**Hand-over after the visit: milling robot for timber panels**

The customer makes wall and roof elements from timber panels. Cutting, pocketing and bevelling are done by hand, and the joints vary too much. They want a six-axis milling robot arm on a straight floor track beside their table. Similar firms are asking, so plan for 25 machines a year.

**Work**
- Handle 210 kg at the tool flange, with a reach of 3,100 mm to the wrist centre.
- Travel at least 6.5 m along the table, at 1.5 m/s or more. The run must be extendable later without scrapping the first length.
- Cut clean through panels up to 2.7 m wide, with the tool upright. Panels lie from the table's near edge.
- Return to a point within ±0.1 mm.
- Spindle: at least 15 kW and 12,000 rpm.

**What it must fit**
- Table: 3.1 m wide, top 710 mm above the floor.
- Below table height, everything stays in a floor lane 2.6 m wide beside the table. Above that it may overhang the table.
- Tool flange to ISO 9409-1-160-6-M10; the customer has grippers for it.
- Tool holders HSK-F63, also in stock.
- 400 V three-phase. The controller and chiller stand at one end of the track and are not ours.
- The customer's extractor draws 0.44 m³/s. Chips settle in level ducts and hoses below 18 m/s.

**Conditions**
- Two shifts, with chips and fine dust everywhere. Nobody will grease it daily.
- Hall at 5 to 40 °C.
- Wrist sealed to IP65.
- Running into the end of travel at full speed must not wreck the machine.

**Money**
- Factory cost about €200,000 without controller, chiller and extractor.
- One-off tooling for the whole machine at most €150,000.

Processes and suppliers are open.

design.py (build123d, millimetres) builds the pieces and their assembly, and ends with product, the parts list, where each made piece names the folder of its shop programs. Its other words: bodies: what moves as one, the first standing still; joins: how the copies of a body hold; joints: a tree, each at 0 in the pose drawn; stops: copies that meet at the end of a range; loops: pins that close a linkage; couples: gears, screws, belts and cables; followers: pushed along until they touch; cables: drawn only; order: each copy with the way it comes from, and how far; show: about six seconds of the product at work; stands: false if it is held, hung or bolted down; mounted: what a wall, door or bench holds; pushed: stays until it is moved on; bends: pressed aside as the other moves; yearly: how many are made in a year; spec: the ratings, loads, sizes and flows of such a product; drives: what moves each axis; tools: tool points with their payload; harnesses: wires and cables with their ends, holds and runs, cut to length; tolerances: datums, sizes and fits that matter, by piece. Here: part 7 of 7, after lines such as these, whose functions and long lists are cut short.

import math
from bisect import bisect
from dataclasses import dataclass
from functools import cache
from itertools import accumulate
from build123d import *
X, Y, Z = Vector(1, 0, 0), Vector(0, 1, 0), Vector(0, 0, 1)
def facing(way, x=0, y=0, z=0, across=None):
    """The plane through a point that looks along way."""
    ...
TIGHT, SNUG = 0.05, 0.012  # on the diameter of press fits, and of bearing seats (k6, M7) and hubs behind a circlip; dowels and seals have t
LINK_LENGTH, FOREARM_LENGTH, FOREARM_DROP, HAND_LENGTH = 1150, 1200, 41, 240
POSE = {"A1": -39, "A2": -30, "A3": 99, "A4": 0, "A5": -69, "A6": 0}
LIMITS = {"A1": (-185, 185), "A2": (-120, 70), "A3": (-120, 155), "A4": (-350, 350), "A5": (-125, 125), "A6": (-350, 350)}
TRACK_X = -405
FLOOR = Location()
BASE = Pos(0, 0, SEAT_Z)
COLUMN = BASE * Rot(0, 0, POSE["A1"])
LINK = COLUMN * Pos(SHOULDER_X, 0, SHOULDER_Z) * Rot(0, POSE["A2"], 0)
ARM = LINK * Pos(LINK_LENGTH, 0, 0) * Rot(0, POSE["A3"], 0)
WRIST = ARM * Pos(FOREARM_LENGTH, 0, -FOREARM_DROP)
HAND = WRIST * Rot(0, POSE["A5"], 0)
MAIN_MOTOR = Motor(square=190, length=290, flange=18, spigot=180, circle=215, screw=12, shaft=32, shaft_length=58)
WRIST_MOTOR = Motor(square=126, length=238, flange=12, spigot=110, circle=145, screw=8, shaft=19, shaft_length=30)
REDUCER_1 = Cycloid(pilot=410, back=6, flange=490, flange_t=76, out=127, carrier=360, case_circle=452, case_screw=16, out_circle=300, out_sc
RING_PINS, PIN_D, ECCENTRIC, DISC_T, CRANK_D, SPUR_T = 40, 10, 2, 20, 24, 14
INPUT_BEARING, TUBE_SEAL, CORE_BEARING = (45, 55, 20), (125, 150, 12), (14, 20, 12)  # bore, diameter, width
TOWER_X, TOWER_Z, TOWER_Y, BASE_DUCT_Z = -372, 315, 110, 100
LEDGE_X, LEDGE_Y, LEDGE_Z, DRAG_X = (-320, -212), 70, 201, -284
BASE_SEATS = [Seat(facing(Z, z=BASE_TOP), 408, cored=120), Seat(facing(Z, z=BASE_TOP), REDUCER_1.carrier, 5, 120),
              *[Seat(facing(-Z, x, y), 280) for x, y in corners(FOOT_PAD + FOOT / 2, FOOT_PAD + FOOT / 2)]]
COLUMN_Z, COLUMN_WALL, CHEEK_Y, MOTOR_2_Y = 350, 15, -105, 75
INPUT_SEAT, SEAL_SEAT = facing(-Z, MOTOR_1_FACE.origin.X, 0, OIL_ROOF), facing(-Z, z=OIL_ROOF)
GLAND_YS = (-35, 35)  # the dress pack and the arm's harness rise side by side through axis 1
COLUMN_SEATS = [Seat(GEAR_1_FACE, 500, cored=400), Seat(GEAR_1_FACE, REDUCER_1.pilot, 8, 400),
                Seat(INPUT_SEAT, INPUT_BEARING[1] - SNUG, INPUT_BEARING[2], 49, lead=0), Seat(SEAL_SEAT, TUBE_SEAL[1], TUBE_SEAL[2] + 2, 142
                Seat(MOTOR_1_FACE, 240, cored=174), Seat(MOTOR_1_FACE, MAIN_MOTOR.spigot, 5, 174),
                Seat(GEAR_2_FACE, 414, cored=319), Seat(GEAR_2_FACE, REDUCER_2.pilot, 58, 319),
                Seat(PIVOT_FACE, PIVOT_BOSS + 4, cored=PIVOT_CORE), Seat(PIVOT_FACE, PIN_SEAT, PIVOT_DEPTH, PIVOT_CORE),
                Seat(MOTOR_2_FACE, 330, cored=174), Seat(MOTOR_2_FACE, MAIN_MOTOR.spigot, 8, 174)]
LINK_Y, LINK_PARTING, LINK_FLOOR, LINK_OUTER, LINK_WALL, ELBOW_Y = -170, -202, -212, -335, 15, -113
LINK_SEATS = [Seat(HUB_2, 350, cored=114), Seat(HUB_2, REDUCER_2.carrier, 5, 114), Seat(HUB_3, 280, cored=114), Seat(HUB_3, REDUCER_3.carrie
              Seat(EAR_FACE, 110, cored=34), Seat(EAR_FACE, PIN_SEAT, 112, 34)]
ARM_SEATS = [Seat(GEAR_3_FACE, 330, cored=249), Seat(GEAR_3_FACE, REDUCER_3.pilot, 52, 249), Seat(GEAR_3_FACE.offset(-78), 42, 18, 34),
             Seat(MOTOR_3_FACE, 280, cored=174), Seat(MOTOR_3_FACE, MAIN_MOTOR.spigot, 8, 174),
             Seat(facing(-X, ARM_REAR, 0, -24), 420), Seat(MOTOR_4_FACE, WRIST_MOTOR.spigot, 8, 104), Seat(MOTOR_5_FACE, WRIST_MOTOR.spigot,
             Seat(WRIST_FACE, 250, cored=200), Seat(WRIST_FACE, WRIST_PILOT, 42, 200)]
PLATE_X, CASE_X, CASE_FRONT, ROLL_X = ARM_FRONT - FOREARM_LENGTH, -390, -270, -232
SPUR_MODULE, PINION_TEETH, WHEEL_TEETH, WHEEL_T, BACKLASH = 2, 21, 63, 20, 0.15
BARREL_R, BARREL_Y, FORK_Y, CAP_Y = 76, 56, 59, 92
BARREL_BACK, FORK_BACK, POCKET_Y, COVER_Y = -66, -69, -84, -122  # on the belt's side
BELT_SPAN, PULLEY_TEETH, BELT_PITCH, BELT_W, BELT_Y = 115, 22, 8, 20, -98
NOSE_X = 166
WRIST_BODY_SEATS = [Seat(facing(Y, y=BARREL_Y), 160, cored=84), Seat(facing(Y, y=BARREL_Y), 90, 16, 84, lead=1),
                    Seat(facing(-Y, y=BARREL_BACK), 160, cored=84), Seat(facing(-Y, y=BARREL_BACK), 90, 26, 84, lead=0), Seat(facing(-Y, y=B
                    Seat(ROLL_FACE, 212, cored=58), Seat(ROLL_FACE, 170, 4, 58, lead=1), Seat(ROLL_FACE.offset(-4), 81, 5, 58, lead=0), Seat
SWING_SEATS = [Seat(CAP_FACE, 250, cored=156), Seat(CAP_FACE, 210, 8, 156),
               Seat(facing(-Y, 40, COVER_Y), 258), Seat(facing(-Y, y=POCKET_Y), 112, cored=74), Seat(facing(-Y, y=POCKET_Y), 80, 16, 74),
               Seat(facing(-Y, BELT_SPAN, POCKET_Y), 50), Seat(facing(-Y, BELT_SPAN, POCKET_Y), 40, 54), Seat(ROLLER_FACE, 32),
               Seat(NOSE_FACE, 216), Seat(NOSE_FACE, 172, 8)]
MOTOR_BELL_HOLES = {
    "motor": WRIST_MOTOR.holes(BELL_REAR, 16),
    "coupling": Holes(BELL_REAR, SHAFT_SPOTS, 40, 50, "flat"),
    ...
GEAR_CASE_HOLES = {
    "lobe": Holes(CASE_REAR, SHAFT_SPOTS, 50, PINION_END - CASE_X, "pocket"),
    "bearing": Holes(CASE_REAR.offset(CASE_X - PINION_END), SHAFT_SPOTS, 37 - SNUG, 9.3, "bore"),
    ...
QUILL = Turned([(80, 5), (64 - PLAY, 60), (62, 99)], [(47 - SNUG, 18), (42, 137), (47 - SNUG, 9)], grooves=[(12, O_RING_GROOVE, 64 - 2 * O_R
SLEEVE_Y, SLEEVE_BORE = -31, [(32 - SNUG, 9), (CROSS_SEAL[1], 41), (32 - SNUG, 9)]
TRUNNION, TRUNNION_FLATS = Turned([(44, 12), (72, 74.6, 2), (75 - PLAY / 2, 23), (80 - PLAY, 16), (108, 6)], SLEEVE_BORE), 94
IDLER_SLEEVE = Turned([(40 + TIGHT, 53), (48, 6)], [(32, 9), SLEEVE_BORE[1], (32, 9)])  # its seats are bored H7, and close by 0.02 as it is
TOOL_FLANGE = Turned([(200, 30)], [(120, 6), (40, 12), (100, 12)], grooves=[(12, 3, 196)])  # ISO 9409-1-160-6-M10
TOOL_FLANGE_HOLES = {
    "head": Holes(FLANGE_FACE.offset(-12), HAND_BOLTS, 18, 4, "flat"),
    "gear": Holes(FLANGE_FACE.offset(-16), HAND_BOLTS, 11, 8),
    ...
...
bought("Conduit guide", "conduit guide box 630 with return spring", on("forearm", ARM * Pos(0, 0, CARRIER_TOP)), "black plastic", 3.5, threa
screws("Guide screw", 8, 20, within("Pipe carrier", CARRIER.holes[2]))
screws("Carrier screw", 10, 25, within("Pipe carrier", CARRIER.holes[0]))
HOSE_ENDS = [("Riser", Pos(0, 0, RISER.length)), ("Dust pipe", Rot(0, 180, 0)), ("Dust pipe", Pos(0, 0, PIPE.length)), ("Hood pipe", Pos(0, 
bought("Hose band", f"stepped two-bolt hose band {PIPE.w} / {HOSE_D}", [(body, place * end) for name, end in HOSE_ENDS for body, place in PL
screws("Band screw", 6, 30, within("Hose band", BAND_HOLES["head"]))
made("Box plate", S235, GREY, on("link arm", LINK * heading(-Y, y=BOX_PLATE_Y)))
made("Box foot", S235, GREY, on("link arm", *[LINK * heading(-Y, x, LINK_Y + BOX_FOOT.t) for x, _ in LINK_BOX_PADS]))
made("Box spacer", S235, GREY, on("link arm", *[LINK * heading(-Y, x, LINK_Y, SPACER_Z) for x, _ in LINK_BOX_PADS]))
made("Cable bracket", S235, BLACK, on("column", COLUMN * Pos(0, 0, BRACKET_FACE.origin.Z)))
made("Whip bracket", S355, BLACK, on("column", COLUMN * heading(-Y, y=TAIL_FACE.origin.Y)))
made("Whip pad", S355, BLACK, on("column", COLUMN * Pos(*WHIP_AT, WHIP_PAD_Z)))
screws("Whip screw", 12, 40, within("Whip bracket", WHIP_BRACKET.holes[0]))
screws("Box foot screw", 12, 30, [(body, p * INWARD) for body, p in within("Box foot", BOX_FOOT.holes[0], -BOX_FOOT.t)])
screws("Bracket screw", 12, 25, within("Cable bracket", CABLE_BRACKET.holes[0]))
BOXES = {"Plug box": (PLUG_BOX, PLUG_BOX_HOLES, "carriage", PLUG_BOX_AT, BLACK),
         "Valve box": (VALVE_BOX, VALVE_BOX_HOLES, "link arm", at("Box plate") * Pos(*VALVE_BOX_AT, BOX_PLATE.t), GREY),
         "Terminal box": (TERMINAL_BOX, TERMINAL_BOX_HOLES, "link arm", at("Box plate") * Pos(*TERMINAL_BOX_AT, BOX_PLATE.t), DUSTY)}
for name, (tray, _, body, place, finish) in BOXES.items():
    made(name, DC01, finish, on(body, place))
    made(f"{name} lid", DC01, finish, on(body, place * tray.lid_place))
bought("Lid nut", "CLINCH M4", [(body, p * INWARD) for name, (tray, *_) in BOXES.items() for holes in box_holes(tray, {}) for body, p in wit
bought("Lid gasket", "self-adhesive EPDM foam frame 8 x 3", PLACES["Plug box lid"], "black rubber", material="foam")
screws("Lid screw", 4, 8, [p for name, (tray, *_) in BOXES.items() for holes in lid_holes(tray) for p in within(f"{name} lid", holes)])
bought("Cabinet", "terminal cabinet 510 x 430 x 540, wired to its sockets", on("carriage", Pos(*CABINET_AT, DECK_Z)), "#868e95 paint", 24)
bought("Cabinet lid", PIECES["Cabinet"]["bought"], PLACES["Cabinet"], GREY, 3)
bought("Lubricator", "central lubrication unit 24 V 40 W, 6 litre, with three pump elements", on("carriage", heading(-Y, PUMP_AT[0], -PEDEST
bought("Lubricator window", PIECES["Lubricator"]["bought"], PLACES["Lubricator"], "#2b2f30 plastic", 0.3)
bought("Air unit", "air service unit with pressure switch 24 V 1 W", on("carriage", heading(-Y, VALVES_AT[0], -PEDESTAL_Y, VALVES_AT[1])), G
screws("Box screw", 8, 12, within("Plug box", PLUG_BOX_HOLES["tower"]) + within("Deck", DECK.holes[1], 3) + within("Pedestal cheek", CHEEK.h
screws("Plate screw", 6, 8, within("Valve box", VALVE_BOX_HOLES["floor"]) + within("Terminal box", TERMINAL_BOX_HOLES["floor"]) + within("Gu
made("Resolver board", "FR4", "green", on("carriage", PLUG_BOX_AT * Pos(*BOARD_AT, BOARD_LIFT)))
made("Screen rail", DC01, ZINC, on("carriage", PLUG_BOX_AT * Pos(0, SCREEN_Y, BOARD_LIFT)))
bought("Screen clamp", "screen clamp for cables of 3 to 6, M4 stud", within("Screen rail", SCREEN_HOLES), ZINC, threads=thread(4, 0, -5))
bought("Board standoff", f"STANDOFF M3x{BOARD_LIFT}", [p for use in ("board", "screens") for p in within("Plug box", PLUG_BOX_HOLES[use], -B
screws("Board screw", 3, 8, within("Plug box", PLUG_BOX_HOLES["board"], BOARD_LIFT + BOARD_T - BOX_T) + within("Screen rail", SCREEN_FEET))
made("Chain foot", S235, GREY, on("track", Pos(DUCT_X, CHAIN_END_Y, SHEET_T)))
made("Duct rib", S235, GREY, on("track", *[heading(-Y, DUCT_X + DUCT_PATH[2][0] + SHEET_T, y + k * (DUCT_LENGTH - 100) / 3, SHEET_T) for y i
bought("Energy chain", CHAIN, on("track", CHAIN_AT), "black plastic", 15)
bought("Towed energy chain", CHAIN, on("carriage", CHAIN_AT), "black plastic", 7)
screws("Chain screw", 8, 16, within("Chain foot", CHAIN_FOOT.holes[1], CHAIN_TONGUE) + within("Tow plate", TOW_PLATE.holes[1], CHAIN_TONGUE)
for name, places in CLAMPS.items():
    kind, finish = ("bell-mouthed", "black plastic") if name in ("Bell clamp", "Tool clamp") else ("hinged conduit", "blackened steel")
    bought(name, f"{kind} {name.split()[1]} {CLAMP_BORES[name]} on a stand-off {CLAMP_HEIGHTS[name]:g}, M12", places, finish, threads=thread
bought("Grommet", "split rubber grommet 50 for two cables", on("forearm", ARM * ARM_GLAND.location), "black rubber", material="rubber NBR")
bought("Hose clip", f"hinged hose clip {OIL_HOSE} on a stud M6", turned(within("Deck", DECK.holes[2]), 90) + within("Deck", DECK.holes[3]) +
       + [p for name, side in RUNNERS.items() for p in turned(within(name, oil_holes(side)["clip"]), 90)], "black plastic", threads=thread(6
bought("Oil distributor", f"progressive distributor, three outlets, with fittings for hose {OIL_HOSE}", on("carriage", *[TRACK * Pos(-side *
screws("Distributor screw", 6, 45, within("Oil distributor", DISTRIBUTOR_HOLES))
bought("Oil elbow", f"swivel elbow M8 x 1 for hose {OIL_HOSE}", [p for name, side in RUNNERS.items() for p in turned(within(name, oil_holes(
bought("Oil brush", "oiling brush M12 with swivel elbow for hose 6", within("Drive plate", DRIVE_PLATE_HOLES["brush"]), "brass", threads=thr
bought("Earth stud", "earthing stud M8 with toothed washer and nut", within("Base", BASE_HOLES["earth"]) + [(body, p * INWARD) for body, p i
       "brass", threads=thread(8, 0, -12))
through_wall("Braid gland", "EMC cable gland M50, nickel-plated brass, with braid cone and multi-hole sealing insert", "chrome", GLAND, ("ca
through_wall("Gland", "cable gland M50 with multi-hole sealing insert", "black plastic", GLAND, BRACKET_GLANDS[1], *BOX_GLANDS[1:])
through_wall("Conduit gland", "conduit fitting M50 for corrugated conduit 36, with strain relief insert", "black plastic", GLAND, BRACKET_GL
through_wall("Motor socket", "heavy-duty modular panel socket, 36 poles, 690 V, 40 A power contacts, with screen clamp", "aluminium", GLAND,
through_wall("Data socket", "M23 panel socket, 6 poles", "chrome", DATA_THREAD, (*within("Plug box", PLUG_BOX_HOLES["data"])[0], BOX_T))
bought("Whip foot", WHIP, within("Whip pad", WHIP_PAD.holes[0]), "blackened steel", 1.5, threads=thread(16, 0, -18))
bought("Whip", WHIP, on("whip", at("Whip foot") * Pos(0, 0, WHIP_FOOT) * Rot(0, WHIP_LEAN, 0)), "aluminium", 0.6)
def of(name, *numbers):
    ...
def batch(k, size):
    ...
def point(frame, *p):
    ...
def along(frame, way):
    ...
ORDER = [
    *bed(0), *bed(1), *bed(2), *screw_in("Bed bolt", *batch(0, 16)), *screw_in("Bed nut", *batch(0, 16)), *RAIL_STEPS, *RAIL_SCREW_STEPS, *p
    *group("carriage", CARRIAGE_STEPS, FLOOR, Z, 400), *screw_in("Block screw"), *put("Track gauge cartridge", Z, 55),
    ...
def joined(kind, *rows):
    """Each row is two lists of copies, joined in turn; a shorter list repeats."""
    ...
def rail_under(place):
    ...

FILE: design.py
JOINS = [
    # MAG fillet welds; the connecting shafts are welded in a jig, straightened and balanced
    *joined("weld", *[(of("Sleeper", *batch(k // 2, 4)), of("Bed beam", k + 1)) for k in range(2 * BEDS)], (of("Rail strip"), of("Bed beam")), (of("Cover support"), of("Sleeper")), *[(of("Bed flange", *batch(k // 2, 2)), of("Bed beam", k + 1)) for k in range(2 * BEDS)],
            (of("Portal plate") + of("Side plate") + of("Deck rib") + of("Deck pad"), of("Deck")), (of("Portal plate", 1, 1, 2, 2), of("Deck rib")), (of("Portal plate", 1, 1, 2, 2) + of("Side plate"), of("Runner") + of("Far runner")), (of("Portal plate", 1, 1, 2, 2), of("Side plate")), (of("Tow plate"), of("Side plate", 1)),
            (of("Pedestal cheek") + of("Pedestal web"), of("Pedestal sole")), (of("Pedestal web", 1, 1, 2, 2) + of("Nose web", 1, 1), of("Pedestal cheek")), (of("Pedestal cheek") + of("Pedestal web") + of("Nose web"), of("Seat plate")),
            (of("Chain foot"), of("Cable duct", 2)), *[(of("Duct rib", *batch(k, 4)), of("Cable duct", k + 1)) for k in range(BEDS)],
            (of("Strut") + of("Riser"), of("Front outrigger")), (of("Mast") + of("Mast brace"), of("Rear outrigger")), (of("Mast top") + of("Mast brace") + of("Hose ring", 1, 2), of("Mast")),
            (of("Boom") + of("Boom stay"), of("Mast top")), (of("Boom stay") + of("Hose ring", 3, 4), of("Boom")), (of("Riser ring"), of("Riser")),
            (of("Whip pad"), of("Whip bracket")), (of("Box spacer"), of("Box plate")), (of("Box spacer"), of("Box foot")), (of("Elbow lug"), of("Pipe carrier")),
            (of("Hood pipe") + of("Hood shoe") + of("Hood cheek") + of("Hood baffle"), of("Hood roof")), (of("Hood cheek") + of("Hood baffle"), of("Hood shoe")),
            (of("Guide cover"), of("Guide strap")), (of("Shaft stub"), of("Connecting shaft")), (of("Crush sleeve"), of("Front outrigger", 1, 1) + of("Rear outrigger", 1, 1)), (of("Rear saddle", 1, 1) + of("Front saddle", 1, 1), of("Pipe carrier") + of("Dust pipe"))),
    # Hubs carry their torque on keys, and a dog-point screw locks each input gear along its shaft. The grommet snaps into its hole
    *joined("press", (of("Track pinion"), of("Track gearbox output")), (of("Foot pin"), of("Seat plate")), (of("Stop rail dowel"), of("Base")), (of("Input seal") + of("Grommet"), of("Forearm")), (of("Eye bush"), of("Rear eye") + of("Rod eye")), (of("Rod gland"), of("Manifold")), (of("Rod wiper"), of("Rod gland")),
            (of("Bed dowel"), of("Bed flange", 2, 2, 4, 4)), (of("Dowel"), [f"{name}-1" for name, holes in DOWELLED for _ in holes.spots]), (of("Input bearing") + of("Tube seal") + of("Core plug"), of("Rotating column")),
            (of("Rail cap"), [rail_under(place) for _, place in PLACES["Rail cap"]]), (of("Vent filter"), of("End cap")), (of("Pointer") + of("Short pointer"), of("Gear case") + of("Wrist body") + of("Tool flange")),
            (of("Track gearbox input") + [f"A{k} reducer input gear-1" for k in CYCLOIDS], of("Main motor rotor")),
            (of("Gear case pin") + of("Case diamond pin") + of("Pinion bearing outer ring", 3, 4), of("Gear case")), (of("Pinion seal") + of("Bell seal") + of("Pinion bearing outer ring", 1, 2), of("Motor bell")), (of("Pinion bearing inner ring") + of("Shaft coupling", 3, 4), of("A4 pinion shaft") + of("A5 pinion shaft")),
            (of("A4 wheel"), of("A4 reducer input")), (of("A5 wheel") + of("Quill bearing inner ring") + of("Core bearing") + of("Large bevel gear", 1), of("Tube shaft")), (of("Quill bearing outer ring") + of("Quill seal"), of("Quill")),
            (of("Large bevel gear", 2), of("A5 reducer input")), (of("Small bevel gear"), of("Core shaft") + of("Cross shaft") + of("A6 reducer input")), (of("Cross bearing inner ring") + of("Pulley"), of("Cross shaft")),
            (of("Cross bearing outer ring") + of("Cross seal"), of("Trunnion") + of("Idler sleeve")), (of("Support bearing outer ring") + of("Trunnion seal"), of("Wrist body")), (of("Idler sleeve"), of("Swing housing")),
            (of("A6 reducer cap"), of("A6 reducer output")), (of("A6 output dowel"), of("Tool flange")), (of("Flange diamond pin"), of("Tool flange") + of("Spindle adapter")), (of("Flange pin"), of("Spindle plate")), (of("Board standoff"), of("Plug box")),
            *[(of("Cover nut", *batch(k, 2)), [copy]) for k, copy in enumerate(of("Cover support"))], *[(of("Lid nut", *batch(k, 2)), of(name)) for k, name in enumerate(BOXES)]),
    *joined("press", (of("Trolley sleeve"), of("Riser") + of("Suction trolley"))), *joined("clamp", (of("Sleeve clip"), of("Trolley sleeve")), (of("Hose band"), [f"{name}-1" for name, _ in HOSE_ENDS])),
    *joined("glue", (of("Lid gasket"), of("Plug box lid")), (of("Buffer pad"), of("Crush buffer"))),
    ["Tool holder-1", "Spindle rotor-1", "press"],  # the spindle's drawbar pulls the hollow taper tight into its seat, and air lets it go
    ["Panel-1", "Table-1", "rests"]]


def hinge(name, parent, body, frame, way, *p, **more):
    return {"name": name, "type": "hinge", "on": parent, "moves": body, "at": point(frame, *p), "axis": along(frame, way), **more}


def spinner(body, parent, frame, way, *p):
    return hinge(body, parent, body, frame, way, *p)


def couple(follows, drive, ratio, follower, driver, **more):
    return {"follows": follows, "drive": drive, "ratio": ratio, "between": [follower, driver], **more}


AXES = {"A1": ("carriage", "column", COLUMN * Pos(0, 0, COLUMN_Z - REDUCER_1.middle), Z), "A2": ("column", "link arm", LINK * Pos(0, CHEEK_Y, 0), Y), "A3": ("link arm", "forearm", ARM * Pos(0, ELBOW_Y, 0), Y),
        "A4": ("forearm", "wrist", WRIST * Pos(CASE_FRONT, 0, 0), X), "A5": ("wrist", "swing", HAND, Y), "A6": ("swing", "flange", HAND * Pos(NOSE_X + 20, 0, 0), X)}
JOINTS = [{"name": "track", "type": "slide", "on": "track", "moves": "carriage", "at": point(at("Rail block", 3), 0, 0, 20), "axis": list(Y), "range": list(TRAVEL)},
          *[hinge(name, *axis, range=[end - POSE[name] for end in LIMITS[name]]) for name, axis in AXES.items()],
          hinge("spindle", "flange", "cutter", SPINDLE_AT, -Z, 0, 0, -240), hinge("cylinder", "column", "cylinder", BALANCE, Y, range=[-2, 18]),
          {"name": "piston", "type": "slide", "on": "cylinder", "moves": "piston", "at": point(at("Piston"), 0, 0, 20), "axis": along(BALANCE, Z), "range": [-112, 281]},
          {"name": "drag pin", "type": "slide", "on": "carriage", "moves": "drag pin", "at": point(BASE, DRAG_X, 0, TOWER_Z + 8), "axis": list(Y), "range": [-DRAG, DRAG]},
          {"name": "hood", "type": "slide", "on": "flange", "moves": "hood", "at": point(at("Lift cylinder"), 0, 0, LIFT_ZS[0] + 15), "axis": along(HAND, -Z), "range": [0, HOOD_DROP]},
          hinge("whip", "column", "whip", at("Whip"), Y, range=[-38, 38], holds_by=["Whip foot-1", "Whip-1"]),  # a ball that leans every way, and that the foot's spring rights
          spinner("track pinion", "carriage", GEARBOX_AT, Z), spinner("track rotor", "carriage", GEARBOX_AT, Z, 0, 0, GEARBOX_H + 15), spinner("centre gear", "carriage", COLUMN, Z, 0, 0, COLUMN_Z + 20),
          spinner("input 4", "forearm", WRIST, X, CASE_FRONT, 0, 0), spinner("input 5", "wrist", WRIST, Y, 0, CAP_Y, 0), spinner("input 6", "swing", HAND, X, NOSE_X - 4, 0, 0), spinner("tube shaft", "wrist", WRIST, X, ROLL_X + 7, 0, 0),
          spinner("cross shaft", "wrist", HAND, Y, 0, SLEEVE_Y - 4, 0), spinner("idler shaft", "swing", HAND, Y, BELT_SPAN, SLEEVE_Y - 4, 0), spinner("tension roller", "swing", at("Tension roller"), -Z, 0, 0, sum(ROLLER_SPAN) / 2),
          *[spinner(rotor, body, place, Z, 0, 0, -10) for body, (_, rotor, place, _) in zip(("forearm", "forearm", "wrist"), MOTORS["Wrist"])]]  # rotor 6 runs in its motor on the forearm; its turns are counted from the wrist
SPUR_RATIO, CENTRE_TURNS = WHEEL_TEETH / PINION_TEETH, -RING_PINS * REDUCER_1.first_stage
COUPLES = [couple("track pinion", "track", -360 / (math.pi * RACK_MODULE * DRIVE_TEETH), "Track pinion-1", "Rack-3"), couple("track rotor", "track pinion", RATIO_TRACK, "Track gearbox input-1", "Track gearbox output-1", unit=True),
           couple("centre gear", "rotor 1", CENTRE_TURNS / CYCLOIDS[1][4], "A1 reducer centre gear-1", "A1 reducer input gear-1", unit=True),
           *[couple(f"input {k}", f"A{k}", unit[3], f"A{k} reducer input-1", f"A{k} reducer {'cover' if k == 5 else 'output'}-1", unit=True) for k, unit in WRIST_UNITS.items()],
           couple("rotor 4", "input 4", -SPUR_RATIO, "A4 pinion shaft-1", "A4 wheel-1"), couple("tube shaft", "input 5", 1, *of("Large bevel gear")), couple("rotor 5", "tube shaft", -SPUR_RATIO, "A5 pinion shaft-1", "A5 wheel-1"),
           couple("idler shaft", "input 6", 1, *of("Small bevel gear", 3, 4)), {"follows": "cross shaft", "drive": "idler shaft", "between": of("Pulley"), "belt": "Belt-1"}, couple("rotor 6", "cross shaft", -1, *of("Small bevel gear", 1, 2)),
           {"follows": "tension roller", "drive": "idler shaft", "between": ["Tension roller-1", "Pulley-2"], "belt": "Belt-1", "crossed": True}]
for axis, (c, case_body, carrier_body, place, ratio, *_) in CYCLOIDS.items():
    name, way, sense = f"A{axis} reducer", along(*AXES[f"A{axis}"][2:]), -1 if axis == 2 else 1
    about = lambda body, parent, frame, z, **more: {"name": body, "type": "hinge", "on": parent, "moves": body, "at": point(frame, 0, 0, z), "axis": way, **more}
    orbits = sorted(sense * RING_PINS * (POSE[f"A{axis}"] - end) for end in LIMITS[f"A{axis}"])
    JOINTS += [about(f"rotor {axis}", case_body, at("Main motor", axis + 1), -15), *[about(f"crank {axis}.{k}", carrier_body, at(f"{name} crank", k), c.middle - 30) for k in (1, 2, 3)],
               *[about(f"disc {axis}.{k}", f"crank {axis}.1", at(f"{name} crank") * Pos(s * ECCENTRIC, 0), c.middle + s * DISC_T / 2, range=orbits) for k, s in ((1, 1), (2, -1))]]
    rotor_turns = -ratio if axis == 3 else ratio
    sun, sun_copy, sun_turns = ("centre gear", "centre gear", CENTRE_TURNS) if c.hollow else (f"rotor {axis}", "input gear", rotor_turns)
    COUPLES += [couple(f"rotor {axis}", f"A{axis}", rotor_turns, f"{name} input gear-1", f"{name} {'centre gear' if c.hollow else 'carrier'}-1", unit=True),
                *[couple(f"crank {axis}.{k}", sun, sense * RING_PINS / sun_turns, f"{name} crank-{k}", f"{name} {sun_copy}-1", unit=True) for k in (1, 2, 3)],
                *[couple(f"disc {axis}.{k}", f"crank {axis}.1", -1, f"{name} {part}-1", f"{name} crank-1", unit=True) for k, part in ((1, "disc"), (2, "rear disc"))]]


def drive(joint, size, k, rated, peak, speed, **more):
    return {"joint": joint, "by": [f"{size} motor stator-{k}", f"{size} motor rotor-{k}"], "rated": rated, "peak": peak, "speed": speed, "brake": True, **more}


# ================================================================ wiring
# Rails, all from the controller's cabinet, which has their fuses, and whose stop circuit cuts the amplifiers and lets the brakes fall in:
#   400 V, 14 A (38 A peak) to each of the motors 1 to 3 and the track's, 7 A (17 A peak) to each of 4 to 6: a servo amplifier each, by the Feed, X30 and the Arm harness
#   24 V, 1.3 A to each brake: the amplifiers' brake outputs, in the motor cables
#   24 V, 0.2 A to the resolver board, by X31; it excites and reads the resolvers and thermistors 1 to 6; the track's go to its amplifier
#   400 V, 34 A to the spindle, from its inverter; 24 V, 2.2 A to its encoder and valves, the lubricator and the pressure switch; air at 6 bar and the chiller's water: by the Feed, the carriage's cabinet and the dress pack
#   Earth: a core in each motor cable, and 16 mm2 to a stud each on the base, the pedestal and the track
#   Screens: clamped in the hood of each plug. In the plug box each resolver cable's lies bare under its clamp on the screen rail, and the motor leads' braid in the brass gland
RESOLVER_CORES = [("EXC+", "white"), ("EXC-", "brown"), ("SIN{}+", "green"), ("SIN{}-", "yellow"), ("COS{}+", "grey"), ("COS{}-", "pink"), ("TEMP{}", "red"), ("GND", "blue")]  # in twisted pairs
# The contacts of standard sockets, in the order of the cores. Power: U, V, W, earth, brake + and -; on the M23 insert (5 + PE) position 3 is the leading earth contact
M23_POWER, M40_POWER, M23_RESOLVER = (1, 2, 6, 3, 4, 5), ("U", "V", "W", "PE", "+", "-"), (10, 7, 1, 2, 11, 12, 8, 9)
M12_PINS = (1, 3, 4, 2, 5)  # IEC 61076-2-101, A-coded: 24 V, 0 V, and the signals
DATA_CORES = [("+24V", "red", 0.2), ("GND", "blue", 0.2), ("BUS_A", "green", 0.05), ("BUS_B", "yellow", 0.05)]
TOOL_CORES = [("+24V tool", "red", 2.2), ("0V tool", "blue", 2.2), *[(net, colour, 0.1) for net, colour in zip(("ENC A", "ENC B", "PTC", "TOOL IN", "RELEASE", "PURGE", "HOOD"), ("green", "yellow", "white", "grey", "pink", "brown", "orange"))]]
SERVICE_CORES = [("Air unit signal", "black", 0.1), ("Lubricator signal", "violet", 0.1)]  # pressure and oil level, to inputs of the controller


def cable(kind, a, b, cores, a_pins=range(1, 13), b_pins=range(1, 13)):
    return {"kind": kind, "from": a, "to": b, "cores": [[net, str(first), str(second), colour, amps] for (net, colour, amps), first, second in zip(cores, a_pins, b_pins)]}


def phases(name, amps, mm2):
    return [(net, f"{colour} {mm2} mm2", load) for net, colour, load in ((f"U{name}", "brown", amps), (f"V{name}", "black", amps), (f"W{name}", "grey", amps), ("PE", "green-yellow", 0))]


def motor_cores(k):
    return [*phases(k, *((7, 1.5) if k in WRIST_UNITS else (14, 4))), (f"BRAKE{k}+", "red 1.0 mm2", 1.3), (f"BRAKE{k}-", "blue 1.0 mm2", 1.3)]


def x30_pins(k):
    return range(6 * k - 5, 6 * k + 1)


def power_cables(k, a, b, b_pins):
    cores, a_pins = motor_cores(k), x30_pins(k)
    if k in WRIST_UNITS:
        return [cable("6x1.5 screened robot cable", a, b, cores, a_pins, b_pins)]
    return [cable("4x4 screened robot cable", a, b, cores[:4], a_pins, b_pins), cable("2x1.0 robot cable", a, b, cores[4:], a_pins[4:], b_pins[4:])]


def loose_cores(k):
    return [[net, f"X30.{pin}", f"jackets.{pin}", "{1} mm2 flex 600 V {0}".format(*core.split()), amps] for (net, core, amps), pin in zip(motor_cores(k), x30_pins(k))]


def motor_cables(k, power, signal):
    return [*power_cables(k, power, f"m{k}", M23_POWER if k in WRIST_UNITS else M40_POWER),
            cable("4x2x0.14 screened robot cable", signal, f"r{k}", [(net.format(k), colour, 0.03) for net, colour in RESOLVER_CORES], b_pins=M23_RESOLVER)]


def plug(name, k, mouth, by, **more):
    frame = at(name, k) * mouth.location
    return {"on": f"{name}-{k}", "by": by, "at": point(frame), "out": along(frame, Z), "row": along(frame, X), **more}


def motor_plugs(k, size, copy):
    power, signal = motor_sockets(MAIN_MOTOR if size == "Main" else WRIST_MOTOR)
    by, amps = ("M40 6", 70) if size == "Main" else ("M23 6", 28)
    return {f"m{k}": plug(f"{size} motor", copy, power, by, keyed="by its length", amps=amps, mm2=4), f"r{k}": plug(f"{size} motor", copy, signal, "M23 12", keyed="by its length")}


def behind(name, by, **more):
    """The contacts of a panel socket, crimped to the cores inside the plug box."""
    return {**plug(name, 1, facing(-Z, z=-14), by, **more), "on": "Plug box-1", "drawn": f"{name}-1", "fitted_in_place": True}


def hold(name, k, ring=Plane.XY):
    frame = at(name, k) * ring.location
    return {"by": f"{name}-{k}", "at": point(frame), "along": along(frame, Z)}


def clamp(k, name="Conduit clamp"):
    return hold(name, k, facing(X, z=CLAMP_HEIGHTS[name]))


def fork(frame, p, way):
    return {"at": point(frame, *p), "along": along(frame, Vector(way).normalized())}


def run(a, length, b, frame=FLOOR, *points, **more):
    return {"via": [a, length, *[point(frame, *p) for p in points], b], **more}


def motor_runs(start, k, lengths, frame=FLOOR, *points):
    return [run(start, length, f"{kind}{k}", frame, *points) for kind, length in zip("mr", lengths)]


def earth(k, way):
    frame = at("Earth stud", k) * EARTH_FACE.location
    return {"on": f"Earth stud-{k}", "by": "ring M8", "at": point(frame), "out": list(way), "row": along(frame, Z)}


def fluid_hose(a, b, d):
    return {"kind": "PU hose", "d": d, "from": a, "to": b}


CONDUIT, FLUIDS, EARTH_WIRE = {"cover": "conduit 36"}, {"air": 8, "flow": 10, "return": 10}, "16 mm2 flex green-yellow"

# Axis 1 twists 0.57 m of the harness, which is clamped with the axis at 0: 325 degrees a metre. The motor cables' jackets therefore end under the upper gland, and their
# fine-stranded cores (good for 800) go down loose, in a copper braid that carries their screens on; the thin resolver cables (good for 370) lie outside it, under the chafing braid
ARM_HARNESS = {
    "name": "Arm", "after": "Elbow clamp-1",
    "ends": {"X30": behind("Motor socket", "heavy-duty 36", amps=40, mm2=4), "jackets": {"body": "column", "by": "strip", **fork(at("Gland"), (0, 0, 32), Z)},
             **{f"J{k}": {"board": "Resolver board-1", "ref": f"J{k}", "keyed": "by its label", "fitted_in_place": True} for k in range(1, 7)},
             **{tag: end for k in range(1, 7) for tag, end in motor_plugs(k, *(("Wrist", k - 3) if k in WRIST_UNITS else ("Main", k + 1))).items()}},
    "holds": {"box": hold("Braid gland", 1), "board": fork(PLUG_BOX_AT, (-8, 62, 70), (0, -1, 3)), **{f"screen {k}": hold("Screen clamp", k, SCREEN_RING) for k in range(1, 7)},
              "top": hold("Gland", 1), "column": clamp(1), "shoulder": clamp(2), "link 1": clamp(3), "link 2": clamp(4),
              "elbow": clamp(1, "Elbow clamp"), "forearm": clamp(5), "rear": clamp(6), "grommet": hold("Grommet", 1, facing(-Z, z=-5))},
    "runs": [run("X30", 245, "box", cover="ties"), run("box", 74, "board"),
             *[run("board", length, f"screen {k}") for k, length in enumerate((95, 74, 63, 69, 84, 105), 1)], *[run(f"screen {k}", 105, f"J{k}") for k in range(1, 7)],
             run("box", 1058, "jackets", BASE, (-150, 10, 55), (60, 40, 55), (30, 25, 240), (15, 22, 480), cover="braid"), run("jackets", 32, "top"),
             *motor_runs("top", 1, (585, 585), COLUMN, (0, 90, 800), (-30, 240, 810), (-115, 285, 770)),
             run("top", 620, "column", COLUMN, (12, 70, 760), (50, 160, 785), (95, 205, 690), (140, 208, 570), cover="braid"),
             *motor_runs("column", 2, (425, 420), COLUMN, (330, 250, 480), (470, 315, 570)),
             run("column", 660, "shoulder", COLUMN, (390, 240, 425), (570, 235, 375), (623, 125, 315), **CONDUIT),
             run("shoulder", 1060, "link 1", COLUMN, (635, -220, 285), (740, -370, 300), (888, LOOP_Y, 350), (1010, LOOP_Y, 500), **CONDUIT),
             run("link 1", 560, "link 2", **CONDUIT), run("link 2", 860, "elbow", LINK, (990, -420, -170), (980, -430, -380), cover="braid"),
             run("elbow", 820, "forearm", ARM, (400, -370, 130), (510, -230, 120), (555, -20, 120), (525, 125, 55), **CONDUIT),
             *motor_runs("forearm", 3, (285, 330), ARM, (310, 270, -40)), *motor_runs("grommet", 6, (355, 355), ARM, (270, 50, -75), (420, 62, -45)),
             run("forearm", 540, "grommet", ARM, (335, 215, -100), (295, 295, -190), (225, 260, -170)),  # with the split grommet out, this loop follows the wrist until the plugs of motor 6 are in the open
             run("forearm", 630, "rear", ARM, (260, 160, -150), (40, 175, -170), **CONDUIT),
             *motor_runs("rear", 4, (555, 555), ARM, (-330, 205, -20), (-460, 195, 35), (-500, 135, 43)), *motor_runs("rear", 5, (515, 515), ARM, (-330, 205, -110), (-460, 195, -125), (-500, 135, -125))],
    "cables": [c for k in range(1, 7) for c in motor_cables(k, "jackets", f"J{k}")], "wires": [wire for k in range(1, 7) for wire in loose_cores(k)]}
for tag in ("m1", "m2", "m3"):
    ARM_HARNESS["ends"][tag]["fitted_in_place"] = True  # their housings don't pass the gland on the column
for tag in ("m6", "r6"):
    ARM_HARNESS["ends"][tag]["after"] = "Wrist motor-3"  # plugged before the wrist goes into the forearm
DATA_HARNESS = {"name": "Data", "after": "Board screw-1", "ends": {"X31": behind("Data socket", "M23 6"), "J7": {"board": "Resolver board-1", "ref": "J7"}},
                "runs": [run("X31", 160, "J7")], "cables": [cable("4x0.25 screened cable", "X31", "J7", DATA_CORES)]}
FROM_CONTROLLER = {"by": "open", "at": [DUCT_X, TRACK_START + BEDS * DUCT_LENGTH, 26], "out": list(-Y)}
FEED_HARNESS = {
    "name": "Feed", "after": "Elbow clamp-1",
    "ends": {"controller": FROM_CONTROLLER, "X30": plug("Motor socket", 1, facing(Z, z=SOCKET_H), "heavy-duty 36", amps=40, mm2=4, exit=list(-X)), "X31": plug("Data socket", 1, facing(Z, z=SOCKET_H), "M23 6"),
             **motor_plugs(7, "Main", 1), "spindle": plug("Cabinet", 1, CABINET_SOCKETS[0], "M40 4", amps=70, mm2=16), "tool": plug("Cabinet", 1, CABINET_SOCKETS[1], "M23 12"), **{end: plug("Cabinet", 1, mouth, "fitting") for end, mouth in zip(FLUIDS, CABINET_SOCKETS[2:])},
             "robot earth": earth(1, -X), "carriage earth": earth(2, -Z)},
    "holds": {"duct": clamp(1, "Chain clamp"), "tow": clamp(2, "Chain clamp"), "deck": fork(FLOOR, (FEED_X, FEED_Y, DECK_Z + 20), Z), "pedestal": clamp(1, "Feed clamp")},
    "runs": [run("controller", 3760, "duct", cover="ties"), run("duct", round(CHAIN_LENGTH), "tow", chain=True),
             run("tow", 1070, "deck", FLOOR, (DUCT_X, -80, 470), (-1360, 110, 450), (-1170, FEED_Y, FEED_Z), (-1040, FEED_Y, 500), cover="ties"), run("deck", 213, "pedestal", cover="ties"),
             *motor_runs("deck", 7, (605, 610), FLOOR, (-1000, 230, 745), (-1070, 500, 735)),
             run("pedestal", 945, "X30", FLOOR, (-990, 200, 1180), (-900, 240, 1330), (-720, 260, 1350), cover="sleeve"), run("pedestal", 1160, "X31", FLOOR, (-985, 230, 1200), (-850, 330, 1310), (-600, 400, 1340), (-470, 385, 1420)),
             *[run("pedestal", length, end, FLOOR, (-1040, 210, 1030), (-1200, 270, 1070)) for end, length in (("spindle", 680), ("tool", 620), ("air", 645), ("flow", 685), ("return", 655))],
             run("pedestal", 1270, "robot earth", FLOOR, (-985, 190, 1180), (-900, 260, 1290), (-600, 400, 1270), (-300, 405, 1296)), run("pedestal", 340, "carriage earth")],
    "cables": [*[c for k in range(1, 7) for c in power_cables(k, "controller", "X30", x30_pins(k))], cable("4x0.25 screened robot cable", "controller", "X31", DATA_CORES),
               *motor_cables(7, "controller", "controller"), cable("4x16 screened robot cable", "controller", "spindle", phases("S", 34, 16), b_pins=M40_POWER), cable("12x0.75 screened robot cable", "controller", "tool", TOOL_CORES + SERVICE_CORES),
               *[fluid_hose("controller", end, d) for end, d in FLUIDS.items()]],
    "wires": [["PE", f"controller.{pin}", f"{end} earth.1", EARTH_WIRE] for pin, end in ((70, "robot"), (71, "carriage"))]}
for pin, core in enumerate((core for c in FEED_HARNESS["cables"] for core in c.get("cores", ())), 1):
    core[1] = str(pin)


def service_lead(name, size, mouth, length, amps, *points):
    return {"name": name, "ends": {"cabinet": plug("Cabinet lid", 1, mouth, "M12 4", keyed="by its label"), "unit": plug(name, 1, unit_sockets(*size)[0], "M12 4", keyed="by its label")},
            "runs": [run("cabinet", length, "unit", FLOOR, *points, cover="orange sleeve")],
            "cables": [cable("3x0.5 cable", "cabinet", "unit", [("+24V tool", "brown", amps), ("0V tool", "blue", amps), (f"{name} signal", "black", 0.1)], M12_PINS, M12_PINS)]}


def line(name, a, b, d, *runs, **more):
    return {"name": name, "ends": {"a": plug(*a, "fitting"), "b": plug(*b, "fitting")}, "runs": list(runs), "cables": [fluid_hose("a", "b", d)], **more}


def oil_line(name, a, b, clips, lengths, **more):
    stations = ["a", *[f"clip {k}" for k in clips], "b"]
    return line(name, a, b, OIL_HOSE, *map(run, stations, lengths, stations[1:]), holds={f"clip {k}": hold("Hose clip", k, CLIP_RING) for k in clips}, **more)


def rail_oil(side, feed):
    """From the lubricator to one runner's distributor (side 0 or 1), and on to its blocks."""
    clips, outlets = iter(range(8 + 6 * side, 20)), DISTRIBUTOR_OUTLETS[::2 * side - 1]
    return [oil_line(f"Rail oil {side + 1}", ("Lubricator", 1, PUMP_SOCKETS[2 + side]), ("Oil distributor", side + 1, DISTRIBUTOR_INLET), (4 + side, 6 + side), feed),
            *[oil_line(f"Block oil {k}", ("Oil distributor", side + 1, outlet), ("Oil elbow", k, ELBOW_MOUTH), [next(clips) for _ in ys], lengths, after="Distributor screw-1")
              for k, outlet, ys, lengths in zip(batch(side, 3), outlets, OIL_CLIPS, ((142, 228), (182, 441, 243), (182, 461, 461, 258)))]]


# The dress pack: the spindle's cables and hoses go from the cabinet into the pedestal and up through axis 1, which twists 0.8 m of them
# They slide in the rings of the whip and the post, whose bow gives axis 2 its slack, and pass through both boxes and the guide on the forearm. A bell-mouthed clamp on the line of axis 5
# parts the loop for axes 4 and 5 from the one for axis 6. The spindle's power goes in single fine-stranded cores, which bear the twist; the signals are screened
ANGLED, SLEEVED = {"exit": list(X), "row": list(Y)}, {"cover": "grey sleeve"}
TOOL_SUPPLY = [(net, colour, 0.2) for net, colour, _ in TOOL_CORES[:2]]  # the encoder's share of the 2.2 A, and the valves' 5 W
through_ring = lambda frame: [tuple(point(COLUMN.inverse() * frame, 0, 0, z)) for z in (-45, 45)]
DRESS_PACK = {
    "name": "Dress pack",
    "ends": {"supply": plug("Cabinet lid", 1, LID_SOCKETS[0], "M40 4", amps=70, mm2=16, fitted_in_place=True, **ANGLED), "control": plug("Cabinet lid", 1, LID_SOCKETS[1], "M23 12", fitted_in_place=True, **ANGLED),
             "air in": plug("Air unit", 1, unit_sockets(*VALVES_SIZE)[2], "fitting"), **{f"{end} in": plug("Cabinet lid", 1, mouth, "fitting") for end, mouth in zip(("flow", "return"), LID_SOCKETS[3:])},
             "power": plug("Spindle", 1, SPINDLE_SOCKETS[0], "M40 4", amps=70, mm2=16), "signals": plug("Spindle", 1, SPINDLE_SOCKETS[1], "M23 8"), **{end: plug("Spindle", 1, mouth, "fitting") for end, mouth in zip(("flow", "return"), SPINDLE_SOCKETS[4:])},
             "air": plug("Valve terminal", 1, VALVE_INLET, "fitting"), "valves": plug("Valve terminal", 1, VALVE_SOCKET, "M12 5")},
    "holds": {"seat": clamp(7), "axis": clamp(1, "Axis clamp"), "bracket": clamp(8), **{tag: hold("Conduit gland", k, facing(Z, z=24)) for k, tag in enumerate(("top", "box in"), 1)}, "box out": hold("Gland", 4),
              **{tag: clamp(k, "Bell clamp") for k, tag in enumerate(("guide in", "guide out", "wrist"), 1)}, "clamp": clamp(1, "Tool clamp")},
    "runs": [*[run(end, length, "seat") for end, length in (("control", 210), ("flow in", 255), ("return in", 265))], run("supply", 212, "seat", cover="sleeve"), run("air in", 755, "seat", FLOOR, (-600, -476, 1300), (-880, -400, 1310), (-960, -310, 1300)),
             run("seat", 1220, "axis", FLOOR, (*DRESS_HOLE[:2], 1225), (-600, -220, 1010), (-330, -70, 915), (-90, GLAND_YS[0], 925), **CONDUIT),
             run("axis", 870, "top", BASE, (-40, -110, 30), (-15, -20, 350), cover="braid"),
             run("top", 1020, "bracket", COLUMN, (-15, -30, 800), (-170, -20, 890), (-330, -30, 770), (-390, -85, 570), **CONDUIT),
             run("bracket", 2820, "box in", COLUMN, (-720, -120, 230), (-930, -135, 250), (-1020, -150, 420), *through_ring(at("Whip") * WHIP_RING.location), (-410, -155, 730), (-240, -150, 800),
                 *through_ring(at("Guide ring") * facing(X, z=CLAMP_HEIGHTS["Guide ring"]).location), (420, -200, 930), (700, -430, 900), **CONDUIT),
             run("box in", 819, "box out", cover="sleeve"),
             run("box out", 1620, "guide in", ARM, (-270, -380, 210), (-290, -240, 480), (-330, -50, 740), (-410, -20, 500), **SLEEVED), run("guide in", 744, "guide out", **SLEEVED),
             run("guide out", 1700, "wrist", HAND, (-70, 110, 550), (-220, 360, 390), (-370, 620, 230), (-160, 410, 170), **SLEEVED),
             run("wrist", 1300, "clamp", HAND, (-140, 330, -190), (-260, 490, -240), (-70, 440, -70), (130, 370, 80), **SLEEVED),
             run("clamp", 640, "power", HAND, (430, 305, 290), (490, 190, 420), (495, 5, 420), **SLEEVED),
             *[run("clamp", length, end, HAND, (420, 305, 285), (x, 200, z), (x, y, z)) for end, length, x, y, z in (("signals", 475, 480, 105, 370), ("flow", 505, 430, 70, 335), ("return", 430, 430, 116, 315))],
             run("clamp", 545, "air", HAND, (410, 270, 295), (360, 140, 320), (230, 85, 290)), run("clamp", 580, "valves", HAND, (410, 260, 285), (350, 130, 300), (200, 88, 260))],
    "wires": [[net, f"supply.{pin}", f"power.{pin}", "{1} mm2 flex 600 V {0}".format(*core.split()), amps] for (net, core, amps), pin in zip(phases("S", 34, 16), M40_POWER)],
    "cables": [cable("6x0.14 screened robot cable", "control", "signals", TOOL_SUPPLY + TOOL_CORES[2:6]),
               cable("5x0.25 robot cable", "control", "valves", TOOL_SUPPLY + TOOL_CORES[6:], range(7, 12), M12_PINS), *[fluid_hose(f"{end} in", end, FLUIDS["air"]) for end in FLUIDS]]}
OIL_LINE = line("Rack oil", ("Lubricator", 1, PUMP_SOCKETS[1]), ("Oil brush", 1, BRUSH_MOUTH), OIL_HOSE,
                run("a", 635, "clip 1", FLOOR, (-700, -520, 800), (-890, -510, 690)), run("clip 1", 431, "clip 2"), run("clip 2", 431, "clip 3"), run("clip 3", 690, "b", FLOOR, (-930, 670, 610), (-1130, 700, 420), (-1195, 750, 320)),
                holds={f"clip {k}": hold("Hose clip", k, CLIP_RING) for k in (1, 2, 3)})
TRACK_EARTH = {"name": "Track earth", "ends": {"controller": {"by": "open", "at": [TRACK_X - 380, TRACK_END + 260, 20], "out": list(-Y)}, "bed": earth(3, -Z)},
               "runs": [run("controller", 305, "bed")], "wires": [["PE", "controller.1", "bed.1", EARTH_WIRE]]}
HARNESSES = [ARM_HARNESS, DATA_HARNESS, FEED_HARNESS, DRESS_PACK, OIL_LINE, *rail_oil(0, (365, 380, 230)), *rail_oil(1, (285, 290, 230)), TRACK_EARTH,
             service_lead("Lubricator", PUMP_SIZE, LID_SOCKETS[6], 800, 1.7, (-970, -440, 1300), (-800, -520, 1190), (-660, -510, 930)),
             service_lead("Air unit", VALVES_SIZE, LID_SOCKETS[5], 620, 0.1, (-975, -420, 1330), (-860, -485, 1280), (-740, -470, 1180)),
             line("Air supply", ("Cabinet lid", 1, LID_SOCKETS[2]), ("Air unit", 1, unit_sockets(*VALVES_SIZE)[1]), FLUIDS["air"], run("a", 670, "b", FLOOR, (-960, -340, 1265), (-945, -450, 1200), (-780, -465, 1135))),
             *[line(name, ("Valve terminal", 1, outlet), ("Spindle", 1, port), 6, run("a", 360, "b", SPINDLE_AT, (-250, outlet.origin.X, 260), (-160, port.origin.Y, 320)))
               for name, outlet, port in zip(("Release air", "Purge air"), VALVE_OUTLETS, SPINDLE_SOCKETS[2:])],
             line("Hood down air", ("Valve terminal", 1, VALVE_OUTLETS[2]), ("Lift cylinder", 1, LIFT_PORTS[0]), 6, run("a", 400, "b", HAND, (195, -90, 225), (270, -165, 240), (385, -175, 225))),
             line("Hood up air", ("Valve terminal", 1, VALVE_OUTLETS[3]), ("Lift cylinder", 1, LIFT_PORTS[1]), 6, run("a", 535, "b", HAND, (195, -90, 180), (270, -175, 165), (385, -190, 110), (420, -178, 20)))]


def hose(*rows, d=HOSE_D, finish="#c9ab86 plastic"):
    """Each row is a body, a frame, a point in it and the way on from there."""
    return {"d": d, "finish": finish, "through": [[body, point(frame, *p), along(frame, Vector(way).normalized())] for body, frame, p, way in rows]}


# The extraction hose hangs free outside the arm
HOSES = [hose(("carriage", at("Riser"), (0, 0, RISER.length - 60), Z), ("carriage", FLOOR, (-1700, 0, 1560), (1, 3, 1)), *[("carriage", at("Hose ring", k), (0, 0, 12), Z) for k in (1, 2)],
              ("carriage", FLOOR, (-1390, 345, 3760), (1, -0.3, 5)), *[("carriage", at("Hose ring", k), (0, 0, 12), Z) for k in (3, 4)],
              ("carriage", FLOOR, (-400, 150, 3650), (2, -1.5, -4)), ("link arm", LINK, (600, -200, 470), (1, 0.1, -0.3)),
              ("forearm", ARM, (-560, -110, 60), (-0.1, 0.2, 1)), ("forearm", at("Dust pipe"), (0, 0, 40), Z)),
         hose(("forearm", at("Dust pipe"), (0, 0, PIPE.length - 40), Z), ("forearm", ARM, (680, -80, 250), (3, -2.4, -2.4)), ("forearm", ARM, (950, -275, 90), (2, -0.3, 1)),
              ("flange", HAND, (190, -140, 350), (1, 2, 0.5)), ("flange", HAND, (HOOD_AT[0], 115, 335), (0, 1, -0.8)), ("hood", at("Hood pipe"), (0, 0, HOOD_PIPE.length - 40), -Z))]

SHOW = [{"move": {"spindle": 720, "hood": HOOD_DROP}, "seconds": 0.8},
        {"move": {"spindle": 1800, "track": 700}, "seconds": 1.2, "steady": True},
        {"move": {"spindle": 3240, "A1": 16, "A6": 16}, "seconds": 1, "steady": True},
        {"move": {"spindle": 5400, "track": 3750, "A1": 0, "A2": -32, "A3": 12, "A5": 20, "A6": 0, "hood": 0}, "seconds": 2.2},
        {"move": {"spindle": 6480, "A2": -9, "A3": 12, "A4": 18, "A5": -3, "A6": -25}, "seconds": 0.8},
        {"move": {"spindle": 7920, "track": 2900}, "seconds": 1, "steady": True},
        {"move": {"spindle": 10080, "track": 0, "A2": 0, "A3": 0, "A4": 0, "A5": 0, "A6": 0}, "seconds": 1.8}]


def registers(seats):
    """The wide bores that take a spigot are held to H8."""
    return [{"at": point(seat.face.location, 0, 0, -seat.depth / 2), "d": seat.d, "size": "H8"} for seat in seats if seat.depth and seat.d > 100]


def bored(holes, size, **more):
    return [{"at": point(place), "d": holes.d, "size": size, **more} for place in holes.places(lift=-holes.depth / 2)]


def end_bores(shape, size, **more):
    return [{"at": [0, 0, z], "d": step[0], "size": size, **more} for z, step in ((3, shape.inner[0]), (shape.length - 3, shape.inner[-1]))]


DOWEL_ZONE = 0.03
FITS = {"Base": registers(BASE_SEATS), "Rotating column": [*registers(COLUMN_SEATS), {"at": point(INPUT_SEAT.location, 0, 0, -10), "d": INPUT_BEARING[1] - SNUG, "size": "JS7"}],
        "Link arm": registers(LINK_SEATS), "Forearm": registers(ARM_SEATS), "Swing housing": registers(SWING_SEATS),
        "Wrist body": [*registers(WRIST_BODY_SEATS), {"at": [0, BARREL_BACK + 15, 0], "d": 95 - SNUG, "size": "JS7"}],
        **{name: bored(holes["bearing"], "JS7") + bored(holes["pin"], "H7", position=DOWEL_ZONE) for name, holes in (("Motor bell", MOTOR_BELL_HOLES), ("Gear case", GEAR_CASE_HOLES))},
        "Quill": end_bores(QUILL, "JS7"), "Trunnion": end_bores(TRUNNION, "JS7"), "Idler sleeve": end_bores(IDLER_SLEEVE, "H7"),
        "Tool flange": end_bores(TOOL_FLANGE, "H7", position=DOWEL_ZONE) + [fit for use in ("pin", "dowel") for fit in bored(TOOL_FLANGE_HOLES[use], "H7", position=DOWEL_ZONE)],
        **{name: [fit for use in uses for fit in bored(holes[use], "H7", position=DOWEL_ZONE)]
           for name, holes, uses in (("Spindle adapter", ADAPTER_HOLES, ("pin", "dowel")), ("Spindle plate", MOUNT_HOLES, ("adapter dowel", "spindle dowel")))}}
TOLERANCES = {**{name: {"general": "ISO 2768-mK", "features": features} for name, features in FITS.items()},
              "together": [["Base", "Seat plate"], ["Base", "Stop plate"], ["Base", "Stop rail"], ["Bed flange", "Bed flange"]]}  # their pin holes are reamed through once they are bolted together

BODIES = {"track": []}

for name, places in PLACES.items():
    for k, (body, _) in enumerate(places, 1):
        BODIES.setdefault(body, []).append(f"{name}-{k}")

product = {
    "name": "Six-axis industrial robot arm for timber milling, on a linear track",
    "yearly": 25,
    "pieces": PIECES, "bodies": BODIES, "joins": JOINS, "joints": JOINTS, "couples": COUPLES, "order": ORDER,
    "loops": [{"between": ["piston", "link arm"], "at": point(BALANCE, 0, 0, BALANCE_LENGTH), "axis": along(BALANCE, Y)}],
    "bends": [[f"{side} duct lip-1", "Suction trolley-1"] for side in ("Outer", "Inner")],
    "followers": [{"joint": "drag pin", "between": ["Drag pin-1", *of("Buffer pad")], "pushed": True}],
    "stops": [{"joint": "drag pin", "at": s * DRAG, "between": ["Drag pin-1", "Stop plate-1"]} for s in (-1, 1)] + [{"joint": "hood", "at": end, "between": ["Lift yoke-1", "Lift cylinder-1"]} for end in (0, HOOD_DROP)],
    # Motor torque x ratio x 0.85; the counterbalance adds up to 7 kN m at axis 2. Motor 6 turns with axis 5 as well as with axis 4. A1's 123 is what its motor can do; the controller must limit it to 80
    "drives": [drive("track", "Main", 1, 3300, 9100, 1890), drive("A1", "Main", 2, 3850, 10500, 123), drive("A2", "Main", 3, 4500, 12200, 115), drive("A3", "Main", 4, 4690, 12800, 112),
               drive("A4", "Wrist", 1, 1170, 2850, 179), drive("A5", "Wrist", 2, 1210, 2950, 172, **{"with": "A4"}), drive("A6", "Wrist", 3, 920, 2250, 219, **{"with": "A4"}),
               {"joint": "spindle", "by": ["Spindle stator-1", "Spindle rotor-1"], "rated": 13.6, "peak": 18, "speed": 84000, "brake": False},
               {"joint": "hood", "by": ["Lift cylinder-1", "Lift yoke-1"], "rated": 360, "peak": 360, "speed": 400, "brake": False}],  # the rod's side at 6 bar
    "tools": [{"on": "Tool flange-1", "at": point(HAND, HAND_LENGTH, 0, 0), "payload_kg": 210}],  # the spindle and its bracket are part of this load
    "spec": {"grams": 5600000, "volts": 400, "mates": [["Tool flange-1", "PCD 160"]], "loads": [{"in": "Cylinder tube-1", "bar": 390}]},
    "tolerances": TOLERANCES, "harnesses": HARNESSES, "cables": HOSES, "show": SHOW,
    "stands": False, "mounted": of("Sleeper") + of("Cable duct") + of("Suction duct") + of("Table"),
}
